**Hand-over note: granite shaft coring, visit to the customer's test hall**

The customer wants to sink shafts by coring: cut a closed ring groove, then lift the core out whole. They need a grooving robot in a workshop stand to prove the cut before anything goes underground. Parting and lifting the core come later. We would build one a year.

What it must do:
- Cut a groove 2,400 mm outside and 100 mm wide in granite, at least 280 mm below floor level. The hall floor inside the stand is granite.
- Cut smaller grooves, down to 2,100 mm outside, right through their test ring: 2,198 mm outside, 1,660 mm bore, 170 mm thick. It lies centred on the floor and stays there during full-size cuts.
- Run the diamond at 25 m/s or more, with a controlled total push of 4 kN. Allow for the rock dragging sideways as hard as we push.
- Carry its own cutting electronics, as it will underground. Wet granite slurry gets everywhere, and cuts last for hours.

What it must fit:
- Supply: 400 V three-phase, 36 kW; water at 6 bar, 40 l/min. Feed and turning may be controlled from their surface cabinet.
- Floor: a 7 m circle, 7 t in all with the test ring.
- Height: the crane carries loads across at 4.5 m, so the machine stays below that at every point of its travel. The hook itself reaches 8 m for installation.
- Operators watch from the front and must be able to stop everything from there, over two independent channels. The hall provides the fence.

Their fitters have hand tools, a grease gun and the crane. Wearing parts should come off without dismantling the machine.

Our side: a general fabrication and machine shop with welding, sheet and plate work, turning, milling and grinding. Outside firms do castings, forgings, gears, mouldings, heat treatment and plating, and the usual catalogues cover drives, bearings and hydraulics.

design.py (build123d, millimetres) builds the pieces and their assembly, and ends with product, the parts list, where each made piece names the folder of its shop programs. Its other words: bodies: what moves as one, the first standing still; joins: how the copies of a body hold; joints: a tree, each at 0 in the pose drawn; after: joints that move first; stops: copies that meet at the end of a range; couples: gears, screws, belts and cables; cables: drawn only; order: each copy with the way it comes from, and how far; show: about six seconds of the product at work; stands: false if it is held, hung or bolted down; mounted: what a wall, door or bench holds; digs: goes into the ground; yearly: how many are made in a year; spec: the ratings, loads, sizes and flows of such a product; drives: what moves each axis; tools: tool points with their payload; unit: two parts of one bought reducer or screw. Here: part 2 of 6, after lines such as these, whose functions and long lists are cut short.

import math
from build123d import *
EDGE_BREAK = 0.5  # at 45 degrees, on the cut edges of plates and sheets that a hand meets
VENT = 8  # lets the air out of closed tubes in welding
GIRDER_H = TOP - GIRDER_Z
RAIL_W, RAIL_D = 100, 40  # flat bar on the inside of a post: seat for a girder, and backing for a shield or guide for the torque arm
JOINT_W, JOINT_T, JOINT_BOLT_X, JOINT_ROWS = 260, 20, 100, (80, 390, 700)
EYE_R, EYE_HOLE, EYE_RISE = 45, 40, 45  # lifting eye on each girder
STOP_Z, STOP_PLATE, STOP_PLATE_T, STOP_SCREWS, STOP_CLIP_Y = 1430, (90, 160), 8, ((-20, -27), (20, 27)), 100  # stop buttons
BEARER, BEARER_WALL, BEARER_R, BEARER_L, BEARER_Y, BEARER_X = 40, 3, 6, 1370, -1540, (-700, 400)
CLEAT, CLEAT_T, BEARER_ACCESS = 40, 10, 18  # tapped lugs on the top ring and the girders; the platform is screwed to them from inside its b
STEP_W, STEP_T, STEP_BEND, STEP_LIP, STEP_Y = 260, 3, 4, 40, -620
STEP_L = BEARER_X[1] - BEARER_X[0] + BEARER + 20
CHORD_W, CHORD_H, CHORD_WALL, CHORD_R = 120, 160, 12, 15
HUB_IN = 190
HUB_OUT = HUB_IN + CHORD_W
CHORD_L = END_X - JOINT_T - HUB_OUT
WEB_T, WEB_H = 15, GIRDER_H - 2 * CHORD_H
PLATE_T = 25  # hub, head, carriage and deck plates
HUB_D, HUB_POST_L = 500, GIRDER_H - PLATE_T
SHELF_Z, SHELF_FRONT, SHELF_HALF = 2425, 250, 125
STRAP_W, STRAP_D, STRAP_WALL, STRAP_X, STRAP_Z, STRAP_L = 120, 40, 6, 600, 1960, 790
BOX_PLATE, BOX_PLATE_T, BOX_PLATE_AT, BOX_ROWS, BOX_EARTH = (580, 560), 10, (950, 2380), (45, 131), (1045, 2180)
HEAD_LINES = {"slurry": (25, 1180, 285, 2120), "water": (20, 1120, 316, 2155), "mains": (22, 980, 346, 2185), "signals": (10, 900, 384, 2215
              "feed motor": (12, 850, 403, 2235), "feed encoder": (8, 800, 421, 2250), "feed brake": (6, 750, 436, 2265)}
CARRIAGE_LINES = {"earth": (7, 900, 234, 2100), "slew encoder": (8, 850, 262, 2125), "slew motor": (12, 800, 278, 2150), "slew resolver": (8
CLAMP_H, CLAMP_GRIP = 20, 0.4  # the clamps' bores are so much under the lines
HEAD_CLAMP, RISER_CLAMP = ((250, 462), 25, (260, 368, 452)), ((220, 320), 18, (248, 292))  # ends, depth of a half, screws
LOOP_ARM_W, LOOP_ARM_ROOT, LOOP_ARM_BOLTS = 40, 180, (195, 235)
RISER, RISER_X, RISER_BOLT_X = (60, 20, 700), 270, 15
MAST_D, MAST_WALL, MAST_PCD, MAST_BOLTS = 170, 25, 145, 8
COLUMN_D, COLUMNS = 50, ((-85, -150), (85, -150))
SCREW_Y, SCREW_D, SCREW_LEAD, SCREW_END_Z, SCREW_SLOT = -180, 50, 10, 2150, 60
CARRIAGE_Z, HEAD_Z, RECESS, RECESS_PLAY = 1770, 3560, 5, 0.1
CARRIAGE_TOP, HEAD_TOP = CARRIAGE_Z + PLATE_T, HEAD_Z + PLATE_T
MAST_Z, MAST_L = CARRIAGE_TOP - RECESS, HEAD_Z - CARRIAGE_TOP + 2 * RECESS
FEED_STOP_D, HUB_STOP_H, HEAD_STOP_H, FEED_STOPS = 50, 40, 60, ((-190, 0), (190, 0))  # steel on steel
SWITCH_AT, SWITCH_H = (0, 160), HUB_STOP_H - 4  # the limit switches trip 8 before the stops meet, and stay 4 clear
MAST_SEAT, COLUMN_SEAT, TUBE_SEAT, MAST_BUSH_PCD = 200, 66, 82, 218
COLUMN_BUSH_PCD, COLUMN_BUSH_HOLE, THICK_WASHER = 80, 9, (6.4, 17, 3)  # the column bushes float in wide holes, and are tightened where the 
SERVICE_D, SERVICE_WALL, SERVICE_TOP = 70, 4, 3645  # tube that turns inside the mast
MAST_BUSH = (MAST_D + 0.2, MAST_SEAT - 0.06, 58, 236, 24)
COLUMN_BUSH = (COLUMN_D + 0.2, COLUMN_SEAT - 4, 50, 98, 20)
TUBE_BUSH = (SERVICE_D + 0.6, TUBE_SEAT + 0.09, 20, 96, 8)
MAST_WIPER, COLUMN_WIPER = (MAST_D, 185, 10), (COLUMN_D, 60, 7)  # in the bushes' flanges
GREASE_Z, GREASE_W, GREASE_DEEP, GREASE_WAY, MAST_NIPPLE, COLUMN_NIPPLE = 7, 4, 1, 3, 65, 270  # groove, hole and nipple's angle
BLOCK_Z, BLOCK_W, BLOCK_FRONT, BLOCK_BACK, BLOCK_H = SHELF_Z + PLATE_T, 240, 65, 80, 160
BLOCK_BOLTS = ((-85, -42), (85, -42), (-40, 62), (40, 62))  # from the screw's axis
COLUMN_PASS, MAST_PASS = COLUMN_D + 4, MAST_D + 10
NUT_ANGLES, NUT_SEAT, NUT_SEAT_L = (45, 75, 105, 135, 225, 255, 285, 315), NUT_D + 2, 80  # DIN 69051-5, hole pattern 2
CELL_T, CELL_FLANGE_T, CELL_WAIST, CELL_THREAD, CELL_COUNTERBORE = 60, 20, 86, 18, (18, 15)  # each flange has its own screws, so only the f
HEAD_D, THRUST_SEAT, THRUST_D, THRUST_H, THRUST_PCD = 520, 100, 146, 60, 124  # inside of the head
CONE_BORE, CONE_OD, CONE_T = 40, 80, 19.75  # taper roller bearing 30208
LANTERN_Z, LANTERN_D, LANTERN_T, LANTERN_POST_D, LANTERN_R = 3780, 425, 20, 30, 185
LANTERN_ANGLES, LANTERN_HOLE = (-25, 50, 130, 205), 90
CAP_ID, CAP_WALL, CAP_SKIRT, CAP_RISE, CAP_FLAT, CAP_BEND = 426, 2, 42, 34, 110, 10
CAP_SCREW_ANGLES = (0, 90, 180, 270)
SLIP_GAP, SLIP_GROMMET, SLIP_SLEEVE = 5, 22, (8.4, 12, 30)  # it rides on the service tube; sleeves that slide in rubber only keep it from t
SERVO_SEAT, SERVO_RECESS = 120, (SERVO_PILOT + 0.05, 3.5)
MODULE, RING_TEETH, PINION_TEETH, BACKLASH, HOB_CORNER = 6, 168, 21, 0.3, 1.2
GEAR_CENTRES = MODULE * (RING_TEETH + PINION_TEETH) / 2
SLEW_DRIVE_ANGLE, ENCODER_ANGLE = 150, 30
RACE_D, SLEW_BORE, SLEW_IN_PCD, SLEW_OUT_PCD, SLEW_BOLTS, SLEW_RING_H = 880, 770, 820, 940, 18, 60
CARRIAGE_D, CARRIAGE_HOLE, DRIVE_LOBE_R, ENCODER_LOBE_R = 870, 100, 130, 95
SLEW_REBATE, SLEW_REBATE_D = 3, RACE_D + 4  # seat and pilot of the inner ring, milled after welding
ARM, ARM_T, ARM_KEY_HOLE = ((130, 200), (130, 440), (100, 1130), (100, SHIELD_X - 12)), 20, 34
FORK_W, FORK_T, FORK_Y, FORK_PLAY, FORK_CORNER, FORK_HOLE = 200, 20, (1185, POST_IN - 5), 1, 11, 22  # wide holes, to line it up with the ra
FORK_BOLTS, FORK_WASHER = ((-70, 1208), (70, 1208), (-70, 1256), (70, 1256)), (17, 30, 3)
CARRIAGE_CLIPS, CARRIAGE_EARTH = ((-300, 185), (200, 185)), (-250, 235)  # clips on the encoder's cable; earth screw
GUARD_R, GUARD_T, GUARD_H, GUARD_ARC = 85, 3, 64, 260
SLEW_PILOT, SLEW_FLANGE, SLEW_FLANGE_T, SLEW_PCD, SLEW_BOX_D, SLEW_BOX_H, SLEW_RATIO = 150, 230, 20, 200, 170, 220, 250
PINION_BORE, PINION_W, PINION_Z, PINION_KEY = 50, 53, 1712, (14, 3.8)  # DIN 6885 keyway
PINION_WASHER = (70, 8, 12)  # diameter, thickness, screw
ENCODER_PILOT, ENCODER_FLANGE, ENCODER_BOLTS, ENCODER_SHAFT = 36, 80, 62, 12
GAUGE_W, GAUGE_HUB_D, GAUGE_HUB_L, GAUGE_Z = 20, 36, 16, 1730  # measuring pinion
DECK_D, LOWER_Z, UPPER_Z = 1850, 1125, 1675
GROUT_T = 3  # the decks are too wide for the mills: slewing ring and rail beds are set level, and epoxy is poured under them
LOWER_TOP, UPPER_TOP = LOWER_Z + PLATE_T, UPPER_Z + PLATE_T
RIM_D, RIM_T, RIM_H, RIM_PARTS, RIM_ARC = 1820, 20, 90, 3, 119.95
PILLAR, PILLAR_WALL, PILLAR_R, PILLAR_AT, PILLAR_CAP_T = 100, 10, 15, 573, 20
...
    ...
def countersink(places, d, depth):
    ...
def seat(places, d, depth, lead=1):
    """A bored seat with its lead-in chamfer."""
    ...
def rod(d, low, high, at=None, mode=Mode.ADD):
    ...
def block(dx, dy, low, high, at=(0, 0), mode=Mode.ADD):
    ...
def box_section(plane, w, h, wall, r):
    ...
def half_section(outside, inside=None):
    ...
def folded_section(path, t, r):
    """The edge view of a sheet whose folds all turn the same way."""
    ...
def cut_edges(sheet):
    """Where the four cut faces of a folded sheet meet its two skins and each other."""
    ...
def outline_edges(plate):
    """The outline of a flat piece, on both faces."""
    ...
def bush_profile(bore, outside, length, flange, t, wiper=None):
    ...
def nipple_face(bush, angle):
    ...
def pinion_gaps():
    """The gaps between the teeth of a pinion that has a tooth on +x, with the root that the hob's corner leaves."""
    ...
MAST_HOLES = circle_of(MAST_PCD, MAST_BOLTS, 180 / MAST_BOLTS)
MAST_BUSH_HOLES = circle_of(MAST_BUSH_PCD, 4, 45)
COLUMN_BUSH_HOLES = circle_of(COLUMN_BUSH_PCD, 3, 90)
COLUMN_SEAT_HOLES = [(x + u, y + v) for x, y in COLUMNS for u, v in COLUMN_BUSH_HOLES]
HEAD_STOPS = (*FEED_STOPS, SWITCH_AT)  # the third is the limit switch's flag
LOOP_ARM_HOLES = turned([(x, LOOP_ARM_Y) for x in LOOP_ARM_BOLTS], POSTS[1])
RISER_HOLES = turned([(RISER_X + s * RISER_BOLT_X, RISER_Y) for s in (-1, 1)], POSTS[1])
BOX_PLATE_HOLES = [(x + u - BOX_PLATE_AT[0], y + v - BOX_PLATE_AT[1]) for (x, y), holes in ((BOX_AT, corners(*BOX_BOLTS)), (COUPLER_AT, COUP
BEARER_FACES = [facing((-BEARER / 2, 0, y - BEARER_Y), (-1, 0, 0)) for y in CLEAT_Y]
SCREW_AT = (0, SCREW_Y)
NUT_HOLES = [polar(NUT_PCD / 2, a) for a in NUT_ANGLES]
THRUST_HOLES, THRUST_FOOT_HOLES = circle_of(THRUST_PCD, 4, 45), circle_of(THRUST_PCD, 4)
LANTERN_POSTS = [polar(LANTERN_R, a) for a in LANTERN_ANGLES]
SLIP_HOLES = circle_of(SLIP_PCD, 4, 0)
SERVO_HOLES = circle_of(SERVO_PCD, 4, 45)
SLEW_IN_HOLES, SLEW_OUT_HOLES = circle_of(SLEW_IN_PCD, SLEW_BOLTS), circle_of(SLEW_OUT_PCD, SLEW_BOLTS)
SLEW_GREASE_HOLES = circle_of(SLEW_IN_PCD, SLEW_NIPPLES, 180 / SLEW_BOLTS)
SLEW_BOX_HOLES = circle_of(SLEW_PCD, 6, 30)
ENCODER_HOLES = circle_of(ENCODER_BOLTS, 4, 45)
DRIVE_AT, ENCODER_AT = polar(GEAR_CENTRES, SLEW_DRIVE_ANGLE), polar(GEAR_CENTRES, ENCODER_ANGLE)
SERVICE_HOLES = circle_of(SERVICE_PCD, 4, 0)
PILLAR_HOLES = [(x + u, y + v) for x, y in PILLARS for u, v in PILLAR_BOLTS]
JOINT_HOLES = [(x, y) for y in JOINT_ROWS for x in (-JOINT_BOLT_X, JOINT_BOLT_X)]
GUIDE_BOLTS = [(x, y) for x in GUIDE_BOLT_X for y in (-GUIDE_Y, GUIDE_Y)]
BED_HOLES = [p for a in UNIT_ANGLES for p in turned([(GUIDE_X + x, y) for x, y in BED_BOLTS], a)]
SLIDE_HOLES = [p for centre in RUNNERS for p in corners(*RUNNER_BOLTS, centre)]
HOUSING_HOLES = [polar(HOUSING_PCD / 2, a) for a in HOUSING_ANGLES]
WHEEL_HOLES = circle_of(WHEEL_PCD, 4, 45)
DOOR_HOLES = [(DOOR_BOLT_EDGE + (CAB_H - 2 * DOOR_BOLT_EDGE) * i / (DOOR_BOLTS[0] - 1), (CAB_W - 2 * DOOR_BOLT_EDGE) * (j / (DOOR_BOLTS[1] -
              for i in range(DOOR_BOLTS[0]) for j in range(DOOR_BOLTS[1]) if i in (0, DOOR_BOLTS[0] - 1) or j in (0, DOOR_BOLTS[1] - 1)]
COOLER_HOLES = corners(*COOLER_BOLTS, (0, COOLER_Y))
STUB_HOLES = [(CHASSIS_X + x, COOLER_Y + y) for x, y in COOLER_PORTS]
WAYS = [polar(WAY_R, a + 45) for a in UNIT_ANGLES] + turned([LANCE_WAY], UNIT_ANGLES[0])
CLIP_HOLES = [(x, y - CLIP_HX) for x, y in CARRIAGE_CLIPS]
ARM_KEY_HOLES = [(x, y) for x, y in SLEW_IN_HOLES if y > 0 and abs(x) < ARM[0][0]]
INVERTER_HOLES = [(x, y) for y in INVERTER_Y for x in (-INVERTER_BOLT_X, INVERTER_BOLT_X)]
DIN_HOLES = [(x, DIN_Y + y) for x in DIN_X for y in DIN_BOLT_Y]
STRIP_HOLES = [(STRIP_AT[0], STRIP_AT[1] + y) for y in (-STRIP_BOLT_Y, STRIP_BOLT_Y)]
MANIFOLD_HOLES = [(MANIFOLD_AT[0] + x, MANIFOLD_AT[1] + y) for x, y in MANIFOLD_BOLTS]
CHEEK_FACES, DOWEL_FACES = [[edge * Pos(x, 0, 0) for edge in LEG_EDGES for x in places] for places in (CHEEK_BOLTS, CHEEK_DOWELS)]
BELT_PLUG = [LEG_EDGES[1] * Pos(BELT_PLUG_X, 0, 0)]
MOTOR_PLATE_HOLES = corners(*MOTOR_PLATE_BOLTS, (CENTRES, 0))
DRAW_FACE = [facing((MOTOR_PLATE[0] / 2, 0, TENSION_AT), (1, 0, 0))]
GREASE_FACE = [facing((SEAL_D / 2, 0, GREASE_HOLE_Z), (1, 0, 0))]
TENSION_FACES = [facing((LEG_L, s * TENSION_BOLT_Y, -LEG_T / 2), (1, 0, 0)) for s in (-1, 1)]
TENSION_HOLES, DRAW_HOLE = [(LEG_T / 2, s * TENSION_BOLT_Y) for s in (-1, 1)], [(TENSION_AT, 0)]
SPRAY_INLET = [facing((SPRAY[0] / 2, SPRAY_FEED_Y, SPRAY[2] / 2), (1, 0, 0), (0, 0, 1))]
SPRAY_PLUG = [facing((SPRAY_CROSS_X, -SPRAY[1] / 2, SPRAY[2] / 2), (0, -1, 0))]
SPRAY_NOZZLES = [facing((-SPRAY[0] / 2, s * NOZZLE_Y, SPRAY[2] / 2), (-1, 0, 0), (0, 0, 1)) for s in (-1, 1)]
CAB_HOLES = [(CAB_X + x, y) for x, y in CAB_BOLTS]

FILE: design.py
def make_stop_plate():
    with BuildPart() as plate:
        with BuildSketch():
            with Locations((0, (STOP_PLATE[1] - STOP_PLATE[0]) / 2)):
                RectangleRounded(*STOP_PLATE, 8)
        extrude(amount=STOP_PLATE_T)
        drill(on(STOP_PLATE_T, [(CLIP_HX, STOP_CLIP_Y)]), 5, STOP_PLATE_T)
        drill(on(STOP_PLATE_T, STOP_SCREWS), 4, STOP_PLATE_T)
    return plate.part


def make_bearer():
    with BuildPart() as bearer:
        extrude(box_section(Plane.XY, BEARER, BEARER, BEARER_WALL, BEARER_R), BEARER_L)
        chamfer(bearer.faces().filter_by(Plane.XY).edges(), EDGE_BREAK)
        drill(BEARER_FACES, CLEAR[10], BEARER)
        drill(BEARER_FACES, BEARER_ACCESS, BEARER_WALL)
    return bearer.part


def make_cleat():
    with BuildPart() as cleat:
        block(CLEAT, CLEAT, 0, CLEAT_T)
        drill(on(CLEAT_T, [(0, 0)]), 10, CLEAT_T)
    return cleat.part


def make_step():
    with BuildPart() as step:
        extrude(folded_section(STEP_FOLD, STEP_T, STEP_BEND), STEP_L, dir=(0, 1, 0))
        chamfer(cut_edges(step), EDGE_BREAK)
    return step.part


# ================================================================ girder star and hub
def make_chord():
    with BuildPart() as chord:
        extrude(box_section(Plane.YZ, CHORD_W, CHORD_H, CHORD_WALL, CHORD_R), CHORD_L)
        drill([Pos(CHORD_L / 4, -CHORD_W / 2, 0) * Rot(90, 0, 0)], VENT, CHORD_WALL)
    return chord.part


def make_web():
    with BuildPart() as web:
        Box(CHORD_L, WEB_H, WEB_T, align=(Align.MIN, Align.MIN, Align.MIN))
    return web.part


def make_end_plate():
    with BuildPart() as plate:
        with BuildSketch():
            RectangleRounded(JOINT_W, GIRDER_H, 10, align=(Align.CENTER, Align.MIN))
            with Locations((0, GIRDER_H)):
                SlotCenterToCenter(2 * EYE_RISE, 2 * EYE_R, rotation=90)
        extrude(amount=JOINT_T)
        drill(on(JOINT_T, [(0, GIRDER_H + EYE_RISE)]), EYE_HOLE, JOINT_T)
        chamfer(plate.faces().filter_by(Plane.XY).edges(), EDGE_BREAK)
        drill(on(JOINT_T, JOINT_HOLES), CLEAR[16], JOINT_T)
    return plate.part


def make_hub_post():
    with BuildPart() as post:
        extrude(box_section(Plane.XY, CHORD_W, CHORD_W, CHORD_WALL, CHORD_R), HUB_POST_L)
        drill([facing((-CHORD_W / 2, 0, HUB_POST_L / 4), (-1, 0, 0))], VENT, CHORD_WALL)
    return post.part


def screw_slot():
    """The ball screw comes into the hub from the front."""
    with BuildSketch() as slot:
        with Locations((0, SCREW_Y - HUB_D / 4)):
            SlotCenterToCenter(HUB_D / 2, SCREW_SLOT, rotation=90)
    return slot.sketch


def make_hub_plate():
    with BuildPart() as plate:
        with BuildSketch():
            Circle(HUB_D / 2)
            with PolarLocations(HUB_OUT / 2, 3, 90):
                Rectangle(HUB_OUT, CHORD_W)
        extrude(amount=PLATE_T)
        chamfer(outline_edges(plate), EDGE_BREAK)
        extrude(screw_slot(), PLATE_T, mode=Mode.SUBTRACT)
        chamfer([edge for edge in outline_edges(plate) if edge.center().Y < 0 and abs(edge.center().X) < SCREW_SLOT], EDGE_BREAK)
        seat(on(PLATE_T, [(0, 0)]), MAST_SEAT, PLATE_T)
        drill(on(PLATE_T, COLUMNS), COLUMN_SEAT, PLATE_T)
        drill(on(PLATE_T, COLUMN_SEAT_HOLES), 6, PLATE_T)
        drill(on(PLATE_T, MAST_BUSH_HOLES), 8, PLATE_T)
        drill(on(PLATE_T, FEED_STOPS), CLEAR[10], PLATE_T)
        drill(on(PLATE_T, [SWITCH_AT]), 18, PLATE_T)  # M18 x 1
    return plate.part


def make_shelf():
    flats = [p for a in (330, 90, 210) for p in turned([(HUB_IN, -CHORD_W / 2), (HUB_IN, CHORD_W / 2)], a)]
    with BuildPart() as shelf:
        with BuildSketch():
            Polygon(*flats, (-SHELF_HALF, -SHELF_FRONT), (SHELF_HALF, -SHELF_FRONT), align=None)
        extrude(amount=PLATE_T)
        extrude(screw_slot(), PLATE_T, mode=Mode.SUBTRACT)
        chamfer(outline_edges(shelf), EDGE_BREAK)
        drill(on(PLATE_T, [(0, 0)]), MAST_PASS, PLATE_T)
        drill(on(PLATE_T, COLUMNS), COLUMN_PASS, PLATE_T)
        drill(on(Pos(0, SCREW_Y, PLATE_T), BLOCK_BOLTS), CLEAR[12], PLATE_T)
    return shelf.part


def make_girder_strap():
    with BuildPart() as strap:
        with BuildSketch():
            Rectangle(STRAP_W, STRAP_D, align=(Align.CENTER, Align.MIN))
            with Locations((0, STRAP_WALL)):
                Rectangle(STRAP_W - 2 * STRAP_WALL, STRAP_D, align=(Align.CENTER, Align.MIN), mode=Mode.SUBTRACT)
        extrude(amount=STRAP_L)
    return strap.part


def make_box_plate():
    with BuildPart() as plate:
        with BuildSketch():
            RectangleRounded(*BOX_PLATE, 10)
        extrude(amount=BOX_PLATE_T)
        chamfer(outline_edges(plate), EDGE_BREAK)
        drill(on(BOX_PLATE_T, BOX_PLATE_HOLES), 8, BOX_PLATE_T)
    return plate.part


def clamp_outline(lines, ends, deep):
    with BuildSketch() as outline:
        with Locations((ends[0], 0)):
            Rectangle(ends[1] - ends[0], deep, align=(Align.MIN, Align.MIN))
        for d, _, x, _ in lines.values():
            with Locations((x, 0)):
                Circle((d - CLAMP_GRIP) / 2, mode=Mode.SUBTRACT)
    return outline.sketch


def clamp_faces(clamp):
    return [facing((x, clamp[1], 0), (0, 1, 0)) for x in clamp[2]]


def clamp_half(lines, clamp):
    """Two of these, face to face, hold the moving ends of the loops."""
    with BuildPart() as half:
        extrude(clamp_outline(lines, *clamp[:2]), CLAMP_H / 2, both=True)
        drill(clamp_faces(clamp), CLEAR[6], clamp[1])
    return half.part


def make_head_clamp():
    return clamp_half(HEAD_LINES, HEAD_CLAMP)


def make_riser_clamp():
    return clamp_half(CARRIAGE_LINES, RISER_CLAMP)


LOOP_ARM_FACES = [facing((x, -LOOP_ARM_W / 2, CLAMP_H / 2), (0, -1, 0)) for x in HEAD_CLAMP[2]]
RISER_FACES = [facing((x - RISER_X, RISER[1] / 2, RISER[2] - CLAMP_H), (0, 1, 0)) for x in RISER_CLAMP[2]]


def make_loop_arm():
    with BuildPart() as arm:
        with Locations((LOOP_ARM_ROOT, 0, 0)):
            Box(HEAD_CLAMP[0][1] - LOOP_ARM_ROOT, LOOP_ARM_W, CLAMP_H, align=(Align.MIN, Align.CENTER, Align.MIN))
        drill(on(CLAMP_H, [(x, 0) for x in LOOP_ARM_BOLTS]), CLEAR[10], CLAMP_H)
        tap_blind(LOOP_ARM_FACES, 6, CLAMP_THREAD)
    return arm.part


def make_loop_riser():
    with BuildPart() as riser:
        block(*RISER[:2], 0, RISER[2])
        tap_blind(under(0, [(s * RISER_BOLT_X, 0) for s in (-1, 1)]), 10, RISER_THREAD)
        drill(RISER_FACES, 6, RISER[1])
    return riser.part


# ================================================================ feed axis
def guide_bush(sizes, wiper, angle, holes, hole):
    """A feed bush with its wiper's seat, grease groove and nipple hole."""
    bore, _, _, flange, t = sizes
    with BuildPart() as bush:
        revolve(half_section(*bush_profile(*sizes, wiper)), Axis.Z)
        rod(bore + 2 * GREASE_DEEP, GREASE_Z - GREASE_W / 2, GREASE_Z + GREASE_W / 2, mode=Mode.SUBTRACT)
        tap_blind([nipple_face(sizes, angle)], 6, NIPPLE_THREAD)
        drill([nipple_face(sizes, angle)], GREASE_WAY, (flange - bore) / 2)
        drill(on(t, holes), hole, t)
    return bush.part


def make_mast_bush():
    return guide_bush(MAST_BUSH, MAST_WIPER, MAST_NIPPLE, MAST_BUSH_HOLES, CLEAR[8])


def make_column_bush():
    return guide_bush(COLUMN_BUSH, COLUMN_WIPER, COLUMN_NIPPLE, COLUMN_BUSH_HOLES, COLUMN_BUSH_HOLE)


def feed_stop(height):
    with BuildPart() as stop:
        rod(FEED_STOP_D, 0, height)
        tap_blind(under(0, [(0, 0)]), 10, STOP_THREAD)
    return stop.part


def make_hub_stop():
    return feed_stop(HUB_STOP_H)


def make_head_stop():
    return feed_stop(HEAD_STOP_H)


def make_tube_bush():
    with BuildPart() as bush:
        revolve(half_section(*bush_profile(*TUBE_BUSH)), Axis.Z)
    return bush.part


def make_nut_block():
    with BuildPart() as nut_block:
        with BuildSketch():
            with Locations((0, (BLOCK_BACK - BLOCK_FRONT) / 2)):
                Rectangle(BLOCK_W, BLOCK_FRONT + BLOCK_BACK)
        extrude(amount=BLOCK_H)
        drill(on(BLOCK_H, [(0, 0)]), SCREW_SLOT, BLOCK_H)
        seat(on(BLOCK_H, [(0, 0)]), NUT_SEAT, NUT_SEAT_L)
        drill(on(Pos(0, -SCREW_Y, BLOCK_H), COLUMNS), COLUMN_PASS, BLOCK_H)
        drill(on(BLOCK_H, NUT_HOLES), CLEAR[10], BLOCK_H)
        drill(under(0, NUT_HOLES), *CELL_COUNTERBORE)
        tap_blind(under(0, BLOCK_BOLTS), 12, BLOCK_THREAD)
    return nut_block.part


def make_mast():
    with BuildPart() as mast:
        rod(MAST_D, 0, MAST_L)
        rod(MAST_D - 2 * MAST_WALL, 0, MAST_L, mode=Mode.SUBTRACT)
        tap_blind(on(MAST_L, MAST_HOLES) + under(0, MAST_HOLES), 12, MAST_THREAD)
    return mast.part


def make_column():
    with BuildPart() as column:
        rod(COLUMN_D, 0, MAST_L)
        tap_blind(on(MAST_L, [(0, 0)]) + under(0, [(0, 0)]), 20, COLUMN_THREAD)
    return column.part


def mast_seats(places):
    """Recesses and screw holes for the mast and its two columns; places gives them on the face that takes them."""
    seat(places([(0, 0)]), MAST_D + RECESS_PLAY, RECESS)
    seat(places(COLUMNS), COLUMN_D + RECESS_PLAY, RECESS)
    drill(places(MAST_HOLES), CLEAR[12], PLATE_T)
    drill(places(COLUMNS), CLEAR[20], PLATE_T)


def carriage_outline():
    with BuildSketch() as outline:
        Circle(CARRIAGE_D / 2)
        for angle, radius in ((SLEW_DRIVE_ANGLE, DRIVE_LOBE_R), (ENCODER_ANGLE, ENCODER_LOBE_R)):
            with Locations(polar(GEAR_CENTRES / 2, angle)):
                SlotCenterToCenter(GEAR_CENTRES, 2 * radius, rotation=angle)
    return outline.sketch


def make_carriage_plate():
    with BuildPart() as plate:
        extrude(carriage_outline(), PLATE_T)
        chamfer(outline_edges(plate), EDGE_BREAK)
        with BuildSketch():
            Circle(SLEW_REBATE_D / 2)
            Circle((SLEW_BORE - RECESS_PLAY) / 2, mode=Mode.SUBTRACT)
        extrude(amount=SLEW_REBATE, mode=Mode.SUBTRACT)
        mast_seats(lambda points: on(PLATE_T, points))
        drill(on(PLATE_T, [(0, 0)]), CARRIAGE_HOLE, PLATE_T)
        drill(on(PLATE_T, SLEW_IN_HOLES), CLEAR[16], PLATE_T)
        tap_blind(on(PLATE_T, SLEW_GREASE_HOLES), 6, NIPPLE_THREAD)
        drill(on(PLATE_T, SLEW_GREASE_HOLES), GREASE_WAY, PLATE_T)
        seat(on(PLATE_T, [DRIVE_AT]), SLEW_PILOT, PLATE_T)
        drill(on(Pos(*DRIVE_AT, PLATE_T), SLEW_BOX_HOLES), 12, PLATE_T)
        seat(on(PLATE_T, [ENCODER_AT]), ENCODER_PILOT, PLATE_T)
        drill(on(Pos(*ENCODER_AT, PLATE_T), ENCODER_HOLES), 6, PLATE_T)
        tap_blind(on(PLATE_T, CLIP_HOLES), 5, CLIP_THREAD)
        drill(on(PLATE_T, [CARRIAGE_EARTH]), 8, PLATE_T)
        drill(on(PLATE_T, RISER_HOLES), CLEAR[10], PLATE_T)
    return plate.part


def make_torque_arm():
    with BuildPart() as arm:
        with BuildSketch() as outline:
            Polygon(*ARM, *[(-x, y) for x, y in ARM[::-1]], align=None)
            fillet(outline.vertices().filter_by(lambda v: not ARM[0][1] + 1 < v.Y < ARM[-1][1] - 1), 15)
        extrude(amount=ARM_T)
        drill(on(ARM_T, ARM_KEY_HOLES), ARM_KEY_HOLE, ARM_T)  # round two of the slewing ring's screws
        chamfer(arm.faces().filter_by(Plane.XY).edges(), EDGE_BREAK)
        drill(on(ARM_T, FORK_BOLTS), 16, ARM_T)
    return arm.part


def make_guide_fork():
    near, far = FORK_Y
    with BuildPart() as fork:
        with BuildSketch() as outline:
            with Locations((0, near)):
                Rectangle(FORK_W, far - near, align=(Align.CENTER, Align.MIN))
            with Locations((0, ARM[-1][1])):
                RectangleRounded(RAIL_W + FORK_PLAY, far - near, FORK_CORNER, align=(Align.CENTER, Align.MIN), mode=Mode.SUBTRACT)
            fillet(outline.vertices().group_by(Axis.Y)[0] + outline.vertices().group_by(Axis.Y)[-1], 3)
        extrude(amount=FORK_T)
        drill(on(FORK_T, FORK_BOLTS), FORK_HOLE, FORK_T)
    return fork.part


def make_head_plate():
    with BuildPart() as plate:
        rod(HEAD_D, 0, PLATE_T)
        chamfer(outline_edges(plate), EDGE_BREAK)
        mast_seats(lambda points: under(0, points))
        drill(on(PLATE_T, [(0, 0)]), TUBE_SEAT, PLATE_T)
        drill(on(PLATE_T, [SCREW_AT]), THRUST_SEAT, PLATE_T)
        drill(on(Pos(*SCREW_AT, PLATE_T), THRUST_HOLES + THRUST_FOOT_HOLES) + on(PLATE_T, [*LANTERN_POSTS, *HEAD_STOPS]), CLEAR[10], PLATE_T)
        drill(on(PLATE_T, LOOP_ARM_HOLES), 10, PLATE_T)
    return plate.part


def make_thrust_housing():
    with BuildPart() as housing:
        revolve(half_section(THRUST_OUT, THRUST_IN), Axis.Z)
        drill(on(THRUST_H, THRUST_HOLES), CLEAR[10], THRUST_H)
        tap_blind(under(0, THRUST_FOOT_HOLES), 10, THRUST_THREAD)
    return housing.part


def make_lantern_post():
    with BuildPart() as post:
        rod(LANTERN_POST_D, 0, LANTERN_Z - HEAD_TOP)
        tap_blind(on(LANTERN_Z - HEAD_TOP, [(0, 0)]) + under(0, [(0, 0)]), 10, LANTERN_THREAD)
    return post.part


def round_the_rim(radius, z):
    return [facing((*polar(radius, a), z), (*polar(1, a), 0)) for a in CAP_SCREW_ANGLES]


def make_lantern_plate():
    with BuildPart() as plate:
        rod(LANTERN_D, 0, LANTERN_T)
        chamfer(outline_edges(plate), EDGE_BREAK)
        drill(on(LANTERN_T, [(0, 0)]), LANTERN_HOLE, LANTERN_T)
        drill(on(LANTERN_T, LANTERN_POSTS), CLEAR[10], LANTERN_T)
        drill(on(LANTERN_T, SLIP_HOLES), SLIP_GROMMET, LANTERN_T)
        tap_blind(round_the_rim(LANTERN_D / 2, LANTERN_T / 2), 6, CAP_THREAD)
    return plate.part


def cap_wall(grow):
    """The cap's inside, or with grow = its wall its outside, from the rim to the axis."""
    slope = math.atan2(CAP_RISE, CAP_ID / 2 - CAP_FLAT)
    with BuildLine(Plane.XZ) as line:
        FilletPolyline((CAP_ID / 2 + grow, 0), (CAP_ID / 2 + grow, CAP_SKIRT + grow * math.tan(math.pi / 4 - slope / 2)),
                       (CAP_FLAT + grow * math.tan(slope / 2), CAP_SKIRT + CAP_RISE + grow), (0, CAP_SKIRT + CAP_RISE + grow), radius=CAP_BEND + grow)
    return line.wire()


def make_head_cap():
    inside, outside = cap_wall(0), cap_wall(CAP_WALL)
    with BuildPart() as cap:
        ends = [Edge.make_line(inside @ u, outside @ u) for u in (0, 1)]
        revolve(Face(Wire([*inside.edges(), *outside.edges(), *ends])), Axis.Z)
        chamfer(cap.faces().sort_by(Axis.Z)[0].edges(), EDGE_BREAK)
        drill(round_the_rim(CAP_ID / 2 + CAP_WALL, LANTERN_T / 2), CLEAR[6], 2 * CAP_WALL)
    return cap.part


# ================================================================ slew axis and drum
def make_slew_pinion():
    with BuildPart() as pinion:
        revolve(half_section(PINION_OUT, PINION_IN), Axis.Z)
        extrude(pinion_gaps(), PINION_W, dir=(0, 0, 1), mode=Mode.SUBTRACT)
        block(2 * PINION_KEY[1] + 4, PINION_KEY[0], 0, PINION_W, at=(PINION_BORE / 2 - 2, 0), mode=Mode.SUBTRACT)
    return pinion.part


def make_measuring_pinion():
    with BuildPart() as pinion:
        revolve(half_section(GAUGE_OUT, GAUGE_IN), Axis.Z)
        extrude(pinion_gaps(), GAUGE_W, dir=(0, 0, 1), mode=Mode.SUBTRACT)
        drill([facing((GAUGE_HUB_D / 2, 0, GAUGE_W + GAUGE_HUB_L / 2), (1, 0, 0))], 6, GAUGE_HUB_D / 2 - 2)
    return pinion.part


def make_pinion_guard():
    with BuildPart() as guard:
        with BuildSketch(Plane.XZ):
            with Locations((GUARD_R, 0)):
                Rectangle(GUARD_T, GUARD_H, align=(Align.MAX, Align.MIN))
        revolve(axis=Axis.Z, revolution_arc=GUARD_ARC)
    return guard.part


def end_washer(d, t, screw):
    with BuildPart() as washer:
        rod(d, 0, t)
        countersink(on(t, [(0, 0)]), screw, t)
    return washer.part


def make_pinion_washer():
    return end_washer(*PINION_WASHER)


def make_upper_deck():
    with BuildPart() as deck:
        rod(DECK_D, 0, PLATE_T)
        chamfer(outline_edges(deck), EDGE_BREAK)
        drill(on(PLATE_T, [(0, 0)]), DECK_SEAL_D, PLATE_T)
        drill(on(PLATE_T, SERVICE_HOLES), 8, PLATE_T)
        drill(on(PLATE_T, SLEW_OUT_HOLES), 16, PLATE_T)
        drill(on(PLATE_T, PILLAR_HOLES), CLEAR[16], PLATE_T)
    return deck.part


def make_lower_deck():
    with BuildPart() as deck:
        rod(DECK_D, 0, PLATE_T)
        chamfer(outline_edges(deck), EDGE_BREAK)
        drill(on(PLATE_T, WAYS), WAY_D, PLATE_T)
        drill(on(PLATE_T, BED_HOLES), 12, PLATE_T)
        drill(on(PLATE_T, MANIFOLD_HOLES + [DECK_EARTH]), 8, PLATE_T)
        drill(on(PLATE_T, CAB_HOLES + corners(*PUMP_BOLTS, PUMP_AT)), 10, PLATE_T)
    return deck.part


def make_rim_segment():
    with BuildPart() as rim:
        with BuildSketch(Plane.XZ):
            with Locations((RIM_D / 2, 0)):
                Rectangle(RIM_T, RIM_H, align=(Align.MAX, Align.MIN))
        revolve(axis=Axis.Z, revolution_arc=RIM_ARC)
        chamfer(outline_edges(rim), EDGE_BREAK)
    return rim.part


def make_pillar():
    with BuildPart() as pillar:
        extrude(box_section(Plane.XY, PILLAR, PILLAR, PILLAR_WALL, PILLAR_R), PILLAR_L)
        drill([facing((-PILLAR / 2, 0, PILLAR / 2), (-1, 0, 0))], VENT, PILLAR_WALL)
    return pillar.part

def make_pillar_cap():
    with BuildPart() as cap:
        with BuildSketch():
            RectangleRounded(PILLAR, PILLAR, PILLAR_R)
        extrude(amount=PILLAR_CAP_T)
        drill(on(PILLAR_CAP_T, PILLAR_BOLTS), 16, PILLAR_CAP_T)
    return cap.part


def make_service_tube():
    with BuildPart() as tube:
        rod(SERVICE_D, 0, SERVICE_TOP - UPPER_TOP)
        rod(SERVICE_D - 2 * SERVICE_WALL, 0, SERVICE_TOP - UPPER_TOP, mode=Mode.SUBTRACT)
    return tube.part


def make_service_flange():
    with BuildPart() as flange:
        rod(SERVICE_FLANGE, 0, SERVICE_FLANGE_T)
        drill(on(SERVICE_FLANGE_T, [(0, 0)]), SERVICE_D + SERVICE_PLAY, SERVICE_FLANGE_T)
        drill(on(SERVICE_FLANGE_T, SERVICE_HOLES), CLEAR[8], SERVICE_FLANGE_T)
    return flange.part


# Cabinet pieces: x is up, y across, z from the back wall to the door.
def make_cabinet_shell():
    with BuildPart() as shell:
        extrude(folded_section(CAB_FOLD, CAB_T, CAB_BEND), CAB_W / 2 - CAB_T, dir=(0, 1, 0), both=True)
        drill(on(CAB_T, [(SMALL_GLAND_X, y) for y in SMALL_GLANDS]), SMALL_GLAND_HOLE, CAB_T)
        drill(on(CAB_T, STUB_HOLES), STUB_HOLE, CAB_T)
        drill([facing((CAB_T, y, z), (1, 0, 0)) for z, y in CAB_BOLTS], CLEAR[10], CAB_T)
    return shell.part


def cabinet_end(glands):
    with BuildPart() as end:
        with BuildSketch() as outline:
            Rectangle(CAB_H, CAB_DEEP, align=(Align.MIN, Align.MIN))
            fillet(outline.vertices().group_by(Axis.Y)[0], CAB_BEND + CAB_T)
        extrude(amount=CAB_T)
        if glands:
            drill(on(CAB_T, [(x, BIG_GLAND_Z) for x in glands]), BIG_GLAND_HOLE, CAB_T)
    return end.part


def make_cabinet_side():
    return cabinet_end(())


def make_gland_side():
    return cabinet_end(BIG_GLANDS)


def door_outline(inset, opening):
    with BuildSketch() as outline:
        with Locations((CAB_H / 2, 0)):
            RectangleRounded(CAB_H - 2 * inset, CAB_W - 2 * inset, 2 + inset)
            if opening:
                RectangleRounded(CAB_H - 2 * FRAME_W, CAB_W - 2 * FRAME_W, 10, mode=Mode.SUBTRACT)
    return outline.sketch


def make_cabinet_frame():
    with BuildPart() as frame:
        extrude(door_outline(0, True), FRAME_T)
        tap_blind(on(FRAME_T, DOOR_HOLES), 5, DOOR_THREAD)
    return frame.part


def make_door_seal():
    """As cut; the door presses 2 mm into it."""
    with BuildPart() as seal:
        extrude(door_outline(DOOR_INSET + 2, True), DOOR_SEAL_T)
        drill(on(DOOR_SEAL_T, DOOR_HOLES), SPACER_D, DOOR_SEAL_T)
    return seal.part


def make_cabinet_door():
    with BuildPart() as door:
        extrude(door_outline(DOOR_INSET, False), DOOR_T)
        drill(on(DOOR_T, DOOR_HOLES), CLEAR[5], DOOR_T)
    return door.part


def make_chassis_boss():
    with BuildPart() as boss:
        rod(BOSS_D, 0, BOSS_H)
        drill(on(BOSS_H, [(0, 0)]), 8, BOSS_H)
    return boss.part


def make_chassis_plate():
    with BuildPart() as plate:
        with BuildSketch():
            RectangleRounded(*CHASSIS, 8)
        extrude(amount=CHASSIS_T)
        drill(on(CHASSIS_T, corners(*BOSS_PITCH)), CLEAR[8], CHASSIS_T)
        drill(on(CHASSIS_T, COOLER_HOLES), CLEAR[5], CHASSIS_T)
        drill(on(CHASSIS_T, INVERTER_HOLES + DIN_HOLES + STRIP_HOLES), 5, CHASSIS_T)
        drill(on(CHASSIS_T, corners(*BOARD_BOLTS, BOARD_AT)), 3, CHASSIS_T)
    return plate.part


def make_sensor_board():
    with BuildPart() as board:
        with BuildSketch():
            Rectangle(*BOARD)
        extrude(amount=BOARD_T)
        drill(on(BOARD_T, corners(*BOARD_BOLTS)), 3.2, BOARD_T)
    return board.part


def make_manifold():
    w, length, h = MANIFOLD
    with BuildPart() as manifold:
        block(w, length, 0, h)
        inlet = [facing((MANIFOLD_BORE_X, length / 2, h / 2), (0, 1, 0))]
        drill(inlet, G12, MANIFOLD_THREAD)
        drill(inlet, core_drill(G12), MANIFOLD_DEEP, point=True)
        drill(on(h, [(MANIFOLD_BORE_X, y) for y in MANIFOLD_PORTS]), G14, h / 2 - 2)
        drill(on(h, MANIFOLD_BOLTS), CLEAR[8], h)
    return manifold.part


# ================================================================ tool units
def rebates(length, width, ridge, low, high):
    """One along each edge, outside a ridge of that width."""
    for s in (-1, 1):
        block(length, (width - ridge) / 2, low, high, at=(0, s * (width + ridge) / 4), mode=Mode.SUBTRACT)


def bed_outline():
    with BuildSketch() as outline:
        RectangleRounded(GUIDE_L, BED_W, 10)
    return outline.sketch


def make_rail_bed():
    """z = 0 is the side toward the deck."""
    with BuildPart() as bed:
        extrude(bed_outline(), BED_T)
        chamfer(outline_edges(bed), EDGE_BREAK)
        rebates(GUIDE_L, BED_W, 2 * GUIDE_Y - GUIDE_W, BED_T - BED_REBATE, BED_T)
        seats = bed.faces().filter_by(Plane.XY).group_by(Axis.Z)[1]
        chamfer(seats.edges().filter_by(lambda edge: abs(edge.center().Y) > GUIDE_Y), EDGE_BREAK)
        drill(under(0, GUIDE_BOLTS), CLEAR[8], BED_T)
        drill(under(0, GUIDE_BOLTS), *GUIDE_COUNTERBORE)
        drill(on(BED_T, BED_BOLTS), CLEAR[12], BED_T)
        drill(on(BED_T, corners(*BED_JACKS)), 8, BED_T)
    return bed.part


def slide_outline():
    with BuildSketch() as outline:
        RectangleRounded(SLIDE_L, SLIDE_W, 10)
    return outline.sketch


def make_slide_plate():
    with BuildPart() as plate:
        extrude(slide_outline(), SLIDE_T + SLIDE_REBATE)
        chamfer(outline_edges(plate), EDGE_BREAK)
        rebates(SLIDE_L, SLIDE_W, SLIDE_RIDGE, SLIDE_T, SLIDE_T + SLIDE_REBATE)
        drill(on(SLIDE_T, SLIDE_HOLES), CLEAR[8], SLIDE_T)
        drill(under(0, corners(*SLIDE_CLAMPS)), CLEAR[8], SLIDE_T + SLIDE_REBATE)
    return plate.part


def make_end_stop():
    with BuildPart() as stop:
        block(*END_STOP[:2], -END_STOP[2], 0)
    return stop.part


def on_cheek(places):
    return on(CHEEK_T, [(LEG_X + LEG_T / 2, WHEEL_Z + x) for x in places])


def make_cheek():
    """Drawn with x as the radius on the drum and y as the height."""
    back, front = SLIDE_X - SLIDE_L / 2 + 10, SLIDE_X + SLIDE_L / 2 - 10
    with BuildPart() as cheek:
        with BuildSketch() as outline:
            Polygon((back, SLIDE_Z), (back, SLIDE_Z - 40), (back + 150, CARRIER_Z[0]), (LEG_X, CARRIER_Z[0]), (LEG_X, CHEEK_LOW), (LEG_X + LEG_T, CHEEK_LOW),
                    (LEG_X + LEG_T, CHEEK_HIGH), (front + 20, CHEEK_HIGH), (front, SLIDE_Z), align=None)
            fillet(outline.vertices().filter_by(lambda v: v.Y < SLIDE_Z), 10)
        extrude(amount=CHEEK_T)
        chamfer(outline_edges(cheek), EDGE_BREAK)
        drill(on_cheek(CHEEK_BOLTS), CLEAR[12], CHEEK_T)
        drill(on_cheek(CHEEK_DOWELS), DOWEL_D, CHEEK_T)
        drill(on(CHEEK_T, [(RAM_X + RAM_L, RAM_Z)]), CHEEK_HOLE, CHEEK_T)  # for the key, to the actuator's pin
    return cheek.part


def make_carrier_plate():
    with BuildPart() as plate:
        block(CARRIER_X[1] - CARRIER_X[0], CARRIER_W, 0, CARRIER_T)
    return plate.part


def make_bulkhead():
    """The motor's plugs and hoses pass through its hole, at the origin."""
    with BuildPart() as plate:
        block(CARRIER_W, CARRIER_Z[1] - CARRIER_Z[0], 0, BULKHEAD_T, at=(0, sum(CARRIER_Z) / 2 - MOTOR_Z))
        drill(on(BULKHEAD_T, [(0, 0)]), BULKHEAD_HOLE, BULKHEAD_T)
    return plate.part


def make_leg_shim():
    with BuildPart() as shim:
        block(LEG_SHIM_ENDS[1] - LEG_SHIM_ENDS[0], LEG_T, 0, LEG_SHIM_T, at=(sum(LEG_SHIM_ENDS) / 2, 0))
        drill(on(LEG_SHIM_T, [(x, 0) for x in CHEEK_BOLTS]), CLEAR[12], LEG_SHIM_T)
        drill(on(LEG_SHIM_T, [(x, 0) for x in CHEEK_DOWELS]), DOWEL_D + 1, LEG_SHIM_T)
    return shim.part


def tab(height, spread):
    """An actuator bracket: its pin at the origin, the actuator toward +x, the weld at the top."""
    with BuildPart() as plate:
        with BuildSketch():
            Polygon((TAB_NOSE, -12), (TAB_NOSE, height), (-spread, height), (-16, -12), align=None)
        extrude(amount=TAB_T)
        drill(on(TAB_T, [(0, 0)]), RAM_PIN, TAB_T)
    return plate.part


def make_deck_tab():
    return tab(LOWER_Z - RAM_Z, 70)


def make_slide_tab():
    return tab(SLIDE_Z - RAM_Z, 55)


def make_lance():
    with BuildPart() as lance:
        rod(LANCE_D, 0, LANCE_L)
        rod(LANCE_D - 2 * LANCE_WALL, 0, LANCE_L, mode=Mode.SUBTRACT)
        chamfer(lance.faces().sort_by(Axis.Z)[0].edges(), EDGE_BREAK)
        tap_blind(on(LANCE_L, [(0, 0)]), G34, LANCE_THREAD)
    return lance.part


def make_lance_stay():
    root = -CARRIER_W / 2 - CHEEK_T
    with BuildPart() as stay:
        with BuildSketch() as outline:
            with Locations((LANCE_X, root)):
                Rectangle(52, root - LANCE_Y + 26, align=(Align.CENTER, Align.MAX))
            fillet(outline.vertices().group_by(Axis.Y)[0], 20)
        extrude(amount=LANCE_STAY_T)
        drill(on(LANCE_STAY_T, [(LANCE_X, LANCE_Y)]), LANCE_D + LANCE_PLAY, LANCE_STAY_T)
        drill(on(LANCE_STAY_T, [(LANCE_X, PROBE_Y)]), 18, LANCE_STAY_T)  # M18 x 1
    return stay.part


# Leg pieces: the spindle is the z axis, x runs up the leg, z = 0 is the face toward the wheel.
def leg_outline(z):
    reach = math.hypot(LEG_TAPER, LEG_W / 2)
    touch = polar(LEG_TIP_R, math.degrees(math.atan2(LEG_W / 2, LEG_TAPER) + math.acos(LEG_TIP_R / reach)))
    with BuildSketch(Plane.XY.offset(z)) as outline:
        with BuildLine():
            Polyline(touch, (LEG_TAPER, LEG_W / 2), (LEG_L, LEG_W / 2), (LEG_L, -LEG_W / 2), (LEG_TAPER, -LEG_W / 2), (touch[0], -touch[1]))
            ThreePointArc((touch[0], -touch[1]), (-LEG_TIP_R, 0), touch)
        make_face()
        fillet(outline.vertices().group_by(Axis.X)[-1], LEG_CORNER)
    return outline.sketch


def belt_room(z, width=POCKET_W):
    with BuildSketch(Plane.XY.offset(z)) as room:
        with Locations(((CENTRES + TAKE_UP) / 2, 0)):
            SlotCenterToCenter(CENTRES + TAKE_UP, width)
    return room.sketch


def motor_slots(z):
    with BuildSketch(Plane.XY.offset(z)) as slots:
        with Locations(*MOTOR_PLATE_HOLES):
            SlotCenterToCenter(2 * TAKE_UP, CLEAR[8])
    return slots.sketch


def ring_groove(radius):
    """The floor of the groove for a flange's O-ring, in the face z = 0."""
    with BuildSketch(Plane.XY.offset(-CORD_DEEP)) as groove:
        Circle(radius + CORD_GROOVE / 2)
        Circle(radius - CORD_GROOVE / 2, mode=Mode.SUBTRACT)
    return groove.sketch


def make_leg():
    outer, inner = [belt_room(-BODY_T, 2 * COVER_RING_R + s * CORD_GROOVE) for s in (1, -1)]
    with BuildPart() as leg:
        extrude(leg_outline(-BODY_T), BODY_T, dir=(0, 0, 1))
        chamfer(outline_edges(leg), EDGE_BREAK)
        extrude(belt_room(-BODY_T), BODY_T - FLOOR_T, dir=(0, 0, 1), mode=Mode.SUBTRACT)
        extrude(outer - inner, CORD_DEEP, dir=(0, 0, 1), mode=Mode.SUBTRACT)
        extrude(ring_groove(FLANGE_RING_R), CORD_DEEP, dir=(0, 0, 1), mode=Mode.SUBTRACT)
        extrude(motor_slots(-BODY_T), BODY_T, dir=(0, 0, 1), mode=Mode.SUBTRACT)
        seat(on(0, [(0, 0)]), LEG_SEAT, FLOOR_T, 0.5)
        seat(on(0, [(CENTRES, 0)]), WINDOW, FLOOR_T, 0.5)
        tap_blind(under(-BODY_T, COVER_BOLTS), 5, COVER_THREAD)
        tap_blind(on(0, HOUSING_HOLES), 6, HOUSING_THREAD)
        tap_blind(on(Pos(SPRAY_X, 0, 0), SPRAY_BOLTS), 8, SPRAY_THREAD)
        tap_blind(CHEEK_FACES, 12, CHEEK_THREAD)
        drill(DOWEL_FACES, DOWEL_D, DOWEL_DEEP, point=True)
        tap_blind(TENSION_FACES, 8, TENSION_THREAD)
        drill(BELT_PLUG, 10, PLUG_THREAD)  # M10 x 1
        drill(BELT_PLUG, 9, (LEG_W - POCKET_W) / 2)
    return leg.part


def make_leg_cover():
    with BuildPart() as cover:
        extrude(leg_outline(0), COVER_T, dir=(0, 0, 1))
        chamfer(outline_edges(cover), EDGE_BREAK)
        extrude(motor_slots(0), COVER_T, dir=(0, 0, 1), mode=Mode.SUBTRACT)
        seat(on(COVER_T, [(CENTRES, 0)]), WINDOW, COVER_T, 0.5)
        countersink(on(COVER_T, COVER_BOLTS), 5, COVER_T)
    return cover.part


def make_tension_bar():
    width, t = TENSION_BAR
    with BuildPart() as bar:
        with BuildSketch():
            with Locations((sum(TENSION_ENDS) / 2, 0)):
                RectangleRounded(TENSION_ENDS[1] - TENSION_ENDS[0], width, 6)
        extrude(amount=t)
        drill(on(t, TENSION_HOLES), CLEAR[8], t)
        drill(on(t, DRAW_HOLE), CLEAR[6], t)
    return bar.part


def make_motor_plate():
    """z = 0 lies on the leg; the motor's pilot sits in the other face."""
    dx, dy, t = MOTOR_PLATE
    with BuildPart() as plate:
        with BuildSketch():
            RectangleRounded(dx, dy, 3)
        extrude(amount=-t)
        drill(on(0, [(0, 0)]), MOTOR_PLATE_BORE, t)
        seat(under(-t, [(0, 0)]), *SERVO_RECESS, 0.5)
        extrude(ring_groove(MOTOR_RING_R), CORD_DEEP, dir=(0, 0, 1), mode=Mode.SUBTRACT)
        drill(on(0, SERVO_HOLES + corners(*MOTOR_PLATE_BOLTS)), 8, t)
        tap_blind(DRAW_FACE, 6, DRAW_THREAD)
    return plate.part


def make_spindle_housing():
    width, deep = LABYRINTH_GROOVE
    with BuildPart() as housing:
        revolve(half_section(HOUSING_OUT, HOUSING_IN), Axis.Z)
        with BuildSketch(Plane.XZ):
            with Locations(*[(NOSE_D / 2, z) for z in LABYRINTH_GROOVES]):
                Rectangle(2 * deep, width, align=(Align.CENTER, Align.MIN))
        revolve(axis=Axis.Z, mode=Mode.SUBTRACT)
        drill(on(HOUSING_FLANGE_T, HOUSING_HOLES), CLEAR[6], HOUSING_FLANGE_T)
    return housing.part


def keyway(shaft_d, key, z):
    """The floor of a DIN 6885 keyway on the +x side of a shaft."""
    with BuildSketch(Plane.YZ.offset(shaft_d / 2 - key_depth(key))) as floor:
        with Locations((0, z)):
            SlotOverall(key[2], key[0], rotation=90)
    return floor.sketch


def key_depth(key):
    return key[1] / 2 + 0.5


def make_spindle():
    with BuildPart() as spindle:
        revolve(half_section(SPINDLE_OUT), Axis.Z)
        extrude(keyway(PULLEY_BORE, PULLEY_KEY, PULLEY_KEY_Z), PULLEY_KEY[1], dir=(1, 0, 0), mode=Mode.SUBTRACT)
        tap_blind(under(SHAFT_END, [(0, 0)]), 8, SHAFT_THREAD)
        drill(on(WHEEL_SEAT, WHEEL_HOLES), 6, WHEEL_SEAT - SPINDLE_FLANGE_Z)
        tap_blind(on(WHEEL_SEAT, [(0, 0)]), 6, NIPPLE_THREAD)
        drill(GREASE_FACE, GREASE_HOLE, SEAL_D / 2 - 1)
    return spindle.part


def make_pulley_washer():
    return end_washer(*PULLEY_WASHER)


def make_spindle_washer():
    return end_washer(*SPINDLE_WASHER)


def make_wheel_body():
    with BuildPart() as wheel:
        revolve(half_section(WHEEL_OUT, WHEEL_IN), Axis.Z)
        countersink(on(WHEEL_FACE, WHEEL_HOLES), 6, WHEEL_FACE - WHEEL_SEAT)
    return wheel.part


def make_spray_block():
    length, w, h = SPRAY
    with BuildPart() as spray:
        with BuildSketch():
            RectangleRounded(length, w, 6)
        extrude(amount=h)
        drill(on(h, SPRAY_BOLTS), CLEAR[8], h)
        drill(on(h, SPRAY_BOLTS), *SPRAY_COUNTERBORE)
        drill(SPRAY_INLET, G14, SPRAY_INLET_THREAD)  # waterways
        drill(SPRAY_INLET, core_drill(G14), length / 2 - SPRAY_CROSS_X, point=True)
        drill(SPRAY_PLUG, G14, SPRAY_INLET_THREAD)
        drill(SPRAY_PLUG, core_drill(G14), SPRAY_CROSS_L, point=True)
        drill(SPRAY_NOZZLES, G14, SPRAY_INLET_THREAD)
        drill(SPRAY_NOZZLES, core_drill(G14), length / 2 + SPRAY_CROSS_X, point=True)
    return spray.part


# ================================================================ standard parts
def hex_socket(af, top, depth):
    with BuildSketch(Plane.XY.offset(top - depth)) as socket:
        RegularPolygon(af / 2, 6, major_radius=False)
    return socket.sketch


def make_cap_screw(d, length):
    head, af = SOCKET_HEAD[d]
    with BuildPart() as screw:
        rod(head, 0, d)
        rod(d, -length, 0)
        extrude(hex_socket(af, d, 0.55 * d), d, mode=Mode.SUBTRACT)
    return screw.part


def make_sunk_screw(d, length):
    with BuildPart() as screw:
        rod(d, -length, 0)
        Cone(d / 2, SUNK * d / 2, (SUNK - 1) * d / 2, align=HIGH)
        extrude(hex_socket(0.65 * d, 0, 0.4 * d), d, mode=Mode.SUBTRACT)
    return screw.part


def make_button_screw(d, length):
    """ISO 7380."""
    with BuildPart() as screw:
        rod(1.75 * d, 0, 0.55 * d)
        fillet(screw.edges().sort_by(Axis.Z)[-1], 0.48 * d)
        rod(d, -length, 0)
        extrude(hex_socket(0.625 * d, 0.55 * d, 0.33 * d), d, mode=Mode.SUBTRACT)
    return screw.part


def make_dowel():
    """ISO 8735, with a thread to pull it by."""
    with BuildPart() as dowel:
        rod(DOWEL_D + 0.01, -DOWEL_L, 0)
        chamfer(dowel.edges().sort_by(Axis.Z)[0], 1)
        drill(on(0, [(0, 0)]), 6, 10)
    return dowel.part


def make_grease_nipple():
    """DIN 3405, with a funnel for the gun's point."""
    with BuildPart() as nipple:
        extrude(hex_socket(7, 0, 0), 3)
        rod(6, -6, 0)
        with Locations((0, 0, 3)):
            Cone(1, 2.5, 1.5, align=HIGH, mode=Mode.SUBTRACT)
    return nipple.part


def hinge_half(side):
    """Half a barrel with its rounded end: the lower (-1) has the pin, the upper (1) its bore."""
    with BuildPart() as half:
        rod(HINGE_D, *sorted((side * HINGE_RING / 2, side * HINGE_L / 2)))
        fillet(half.edges().filter_by(GeomType.CIRCLE).sort_by(Axis.Z)[0 if side < 0 else -1], 0.36 * HINGE_D)
        if side < 0:
            rod(HINGE_PIN, -HINGE_RING, HINGE_LIFT)
        else:
            rod(HINGE_PIN + 0.2, 0, HINGE_LIFT + 1, mode=Mode.SUBTRACT)
    return half.part


def make_hinge_pin():
    return hinge_half(-1)


def make_hinge_socket():
    return hinge_half(1)


def make_hex_bolt(d, length):
    af, head = HEXAGON[d]
    with BuildPart() as bolt:
        extrude(hex_socket(af, 0, 0), head)
        rod(d, -length, 0)
    return bolt.part


def make_insert_nut(d, af, hexagon, height):
    """ISO 7040."""
    with BuildPart() as nut:
        extrude(hex_socket(af, 0, 0), hexagon)
        with Locations((0, 0, hexagon)):
            Cone(0.47 * af, 0.4 * af, height - hexagon, align=LOW)
        rod(d, 0, height, mode=Mode.SUBTRACT)
    return nut.part


def make_set_screw(d, length):
    with BuildPart() as screw:
        rod(d, -length, 0)
        extrude(hex_socket(d / 2, 0, 0.4 * d), d, mode=Mode.SUBTRACT)
    return screw.part


def make_key(key):
    with BuildPart() as piece:
        with BuildSketch():
            SlotOverall(key[2], key[0])
        extrude(amount=key[1])
    return piece.part


def make_ring(bore, outside, width):
    with BuildPart() as ring:
        rod(outside, 0, width)
        rod(bore, 0, width, mode=Mode.SUBTRACT)
    return ring.part


def make_o_ring(radius):
    with BuildPart() as ring:
        Torus(radius, CORD / 2)
    return ring.part


def make_cover_ring():
    """As it lies in its groove round the belt."""
    length = CENTRES + TAKE_UP
    with BuildPart() as ring:
        with BuildLine() as path:
            Line((0, -COVER_RING_R), (length, -COVER_RING_R))
            CenterArc((length, 0), COVER_RING_R, -90, 180)
            Line((length, COVER_RING_R), (0, COVER_RING_R))
            CenterArc((0, 0), COVER_RING_R, 90, 180)
        with BuildSketch(Plane.YZ):
            with Locations((-COVER_RING_R, 0)):
                Circle(CORD / 2)
        sweep(path=path.wire())
    return ring.part


def make_grommet(hole, bore, panel, lip):
    """The panel lies below z = 0. Without a bore it is a plug."""
    with BuildPart() as grommet:
        rod(hole, -panel, 0)
        rod(hole + 2 * lip + 2, 0, 2)
        with Locations((0, 0, -panel)):
            Cone(hole / 2 - 0.5, hole / 2 + lip, 2, align=HIGH)
        rod(bore or hole - 5, -panel - 2, 2 if bore else 0.5, mode=Mode.SUBTRACT)
    return grommet.part


def make_deck_seal():
    """It goes into the upper deck from below; z = 0 is the deck's underside."""
    with BuildPart() as seal:
        rod(DECK_SEAL_D + DECK_SEAL_GRIP, 0, PLATE_T)
        rod(DECK_SEAL_RIM[0], -DECK_SEAL_RIM[1], 0)
        for d, radius, angle in SERVICE_LINES.values():
            drill(on(PLATE_T, [polar(radius, angle)]), d, 2 * PLATE_T)
    return seal.part


def make_bed_grout():
    with BuildPart() as grout:
        with BuildSketch():
            RectangleRounded(GUIDE_L, BED_W, 10)
        extrude(amount=GROUT_T)
        drill(on(GROUT_T, BED_BOLTS), CLEAR[12], GROUT_T)
    return grout.part


def make_ring_grout():
    with BuildPart() as grout:
        rod(MODULE * (RING_TEETH - 2.5), 0, GROUT_T)
        drill(on(GROUT_T, [(0, 0)]), RACE_D, GROUT_T)
        drill(on(GROUT_T, SLEW_OUT_HOLES), CLEAR[16], GROUT_T)
    return grout.part


def make_clip_band():
    r, b = CLIP_D / 2 + CLIP_LINER + CLIP_T / 2, CLIP_BEND + CLIP_T / 2  # to the middle of the band: the loop, the upper leg's bend
    zl, zu = r + CLIP_T / 2, 1.5 * CLIP_T + 0.2
    fall = math.asin((zl - zu - b) / (r + b))
    xb = (r + b) * math.cos(fall)
    deg = math.degrees(fall)
    with BuildPart() as band:
        with BuildLine(Plane.XZ) as path:
            Line((CLIP_END, CLIP_T / 2), (0, CLIP_T / 2))
            CenterArc((0, zl), r, -90, -270 - deg)
            CenterArc((xb, zu + b), b, 180 - deg, 90 + deg)
            Line((xb, zu), (CLIP_END, zu))
        with BuildSketch(Plane(origin=(CLIP_END, 0, CLIP_T / 2), x_dir=(0, 1, 0), z_dir=(-1, 0, 0))):
            Rectangle(CLIP_W, CLIP_T)
        sweep(path=path.line)
        with Locations((CLIP_HX, 0)):
            Cylinder(CLIP_HOLE / 2, 10, mode=Mode.SUBTRACT)
        fillet(band.edges().filter_by(Axis.Z).group_by(Axis.X)[-1], 0.4 * CLIP_W)  # the legs' rounded ends
    return band.part


def make_clip_liner():
    r = CLIP_D / 2 + CLIP_LINER  # the band's inside
    zl = r + CLIP_T
    with BuildPart() as liner:
        with BuildSketch(Plane.YZ) as channel:  # a channel that grips the band's edges
            with Locations((0, (CLIP_T + CLIP_LINER - 0.8) / 2)):
                Rectangle(CLIP_WIDE, CLIP_T + CLIP_LINER + 0.8)
            with Locations((0, CLIP_T / 2)):
                Rectangle(CLIP_W + 0.1, CLIP_T + 0.1, mode=Mode.SUBTRACT)
            with Locations((0, -0.5)):
                Rectangle(CLIP_W - 4, 1.2, mode=Mode.SUBTRACT)
        extrude(amount=CLIP_RUN)
        revolve(channel.sketch, axis=Axis((0, 0, zl), (0, 1, 0)), revolution_arc=CLIP_ARC)
        split(bisect_by=Plane.XY)  # the screw presses the lips flat on the face below
    return liner.part


def make_earth_lug():
    end = EARTH_L - EARTH_B / 2
    with BuildPart() as lug:
        with BuildSketch():
            Circle(EARTH_B / 2)
            with Locations((EARTH_B / 4, 0)):
                Rectangle(EARTH_B / 2 + 0.2, EARTH_B)
            Circle(EARTH_HOLE / 2, mode=Mode.SUBTRACT)
        extrude(amount=EARTH_T)
        with BuildSketch(Plane.YZ.offset(EARTH_B / 2)):  # the flat palm opens into the tube
            with Locations((0, EARTH_T / 2)):
                RectangleRounded(EARTH_B, EARTH_T, 0.2 * EARTH_T)
        with BuildSketch(Plane.YZ.offset(end - EARTH_BARREL)):
            with Locations((0, EARTH_TUBE / 2)):
                RectangleRounded(EARTH_TUBE, EARTH_TUBE, EARTH_TUBE / 2 - 0.02)  # as good as round
        loft()
        with BuildSketch(Plane.YZ.offset(end - EARTH_BARREL)):
            with Locations((0, EARTH_TUBE / 2)):
                Circle(EARTH_TUBE / 2)
        extrude(amount=EARTH_BARREL)
        with BuildSketch(Plane.YZ.offset(end)):
            with Locations((0, EARTH_TUBE / 2)):
                Circle(EARTH_INNER / 2)
        extrude(amount=-EARTH_BARREL, mode=Mode.SUBTRACT)
        with Locations((end - EARTH_BARREL + 1.3, 0, EARTH_TUBE)):
            Cylinder(0.8, EARTH_TUBE, mode=Mode.SUBTRACT)  # to see that the wire is home
    return lug.part


def make_spindle_cup():
    with BuildPart() as cup:
        revolve(half_section([(BEARING_OD / 2, 0), (BEARING_OD / 2, BEARING_CUP)], [(18.7, 0), (22, BEARING_CUP)]), Axis.Z)
    return cup.part


def make_spindle_cone():
    """The inner ring with its roller set."""
    with BuildPart() as cone:
        revolve(half_section([(15.5, 0), (15.5, 1), (18.95, 1), (21.95, BEARING_CUP), (18, 13), (18, BEARING_T)], [(BEARING_BORE / 2, 0), (BEARING_BORE / 2, BEARING_T)]), Axis.Z)
    return cone.part


def make_taper_cup():
    with BuildPart() as cup:
        revolve(half_section([(CONE_OD / 2, 0), (CONE_OD / 2, 16)], [(32.4, 0), (36.3, 16)]), Axis.Z)
    return cup.part


def make_taper_cone():
    """The inner ring with its roller set."""
    with BuildPart() as cone:
        revolve(half_section([(25, 1.75), (25, 3), (33.1, 3), (36.25, 16), (29, 17.5), (29, CONE_T)], [(CONE_BORE / 2, 1.75), (CONE_BORE / 2, CONE_T)]), Axis.Z)
    return cone.part
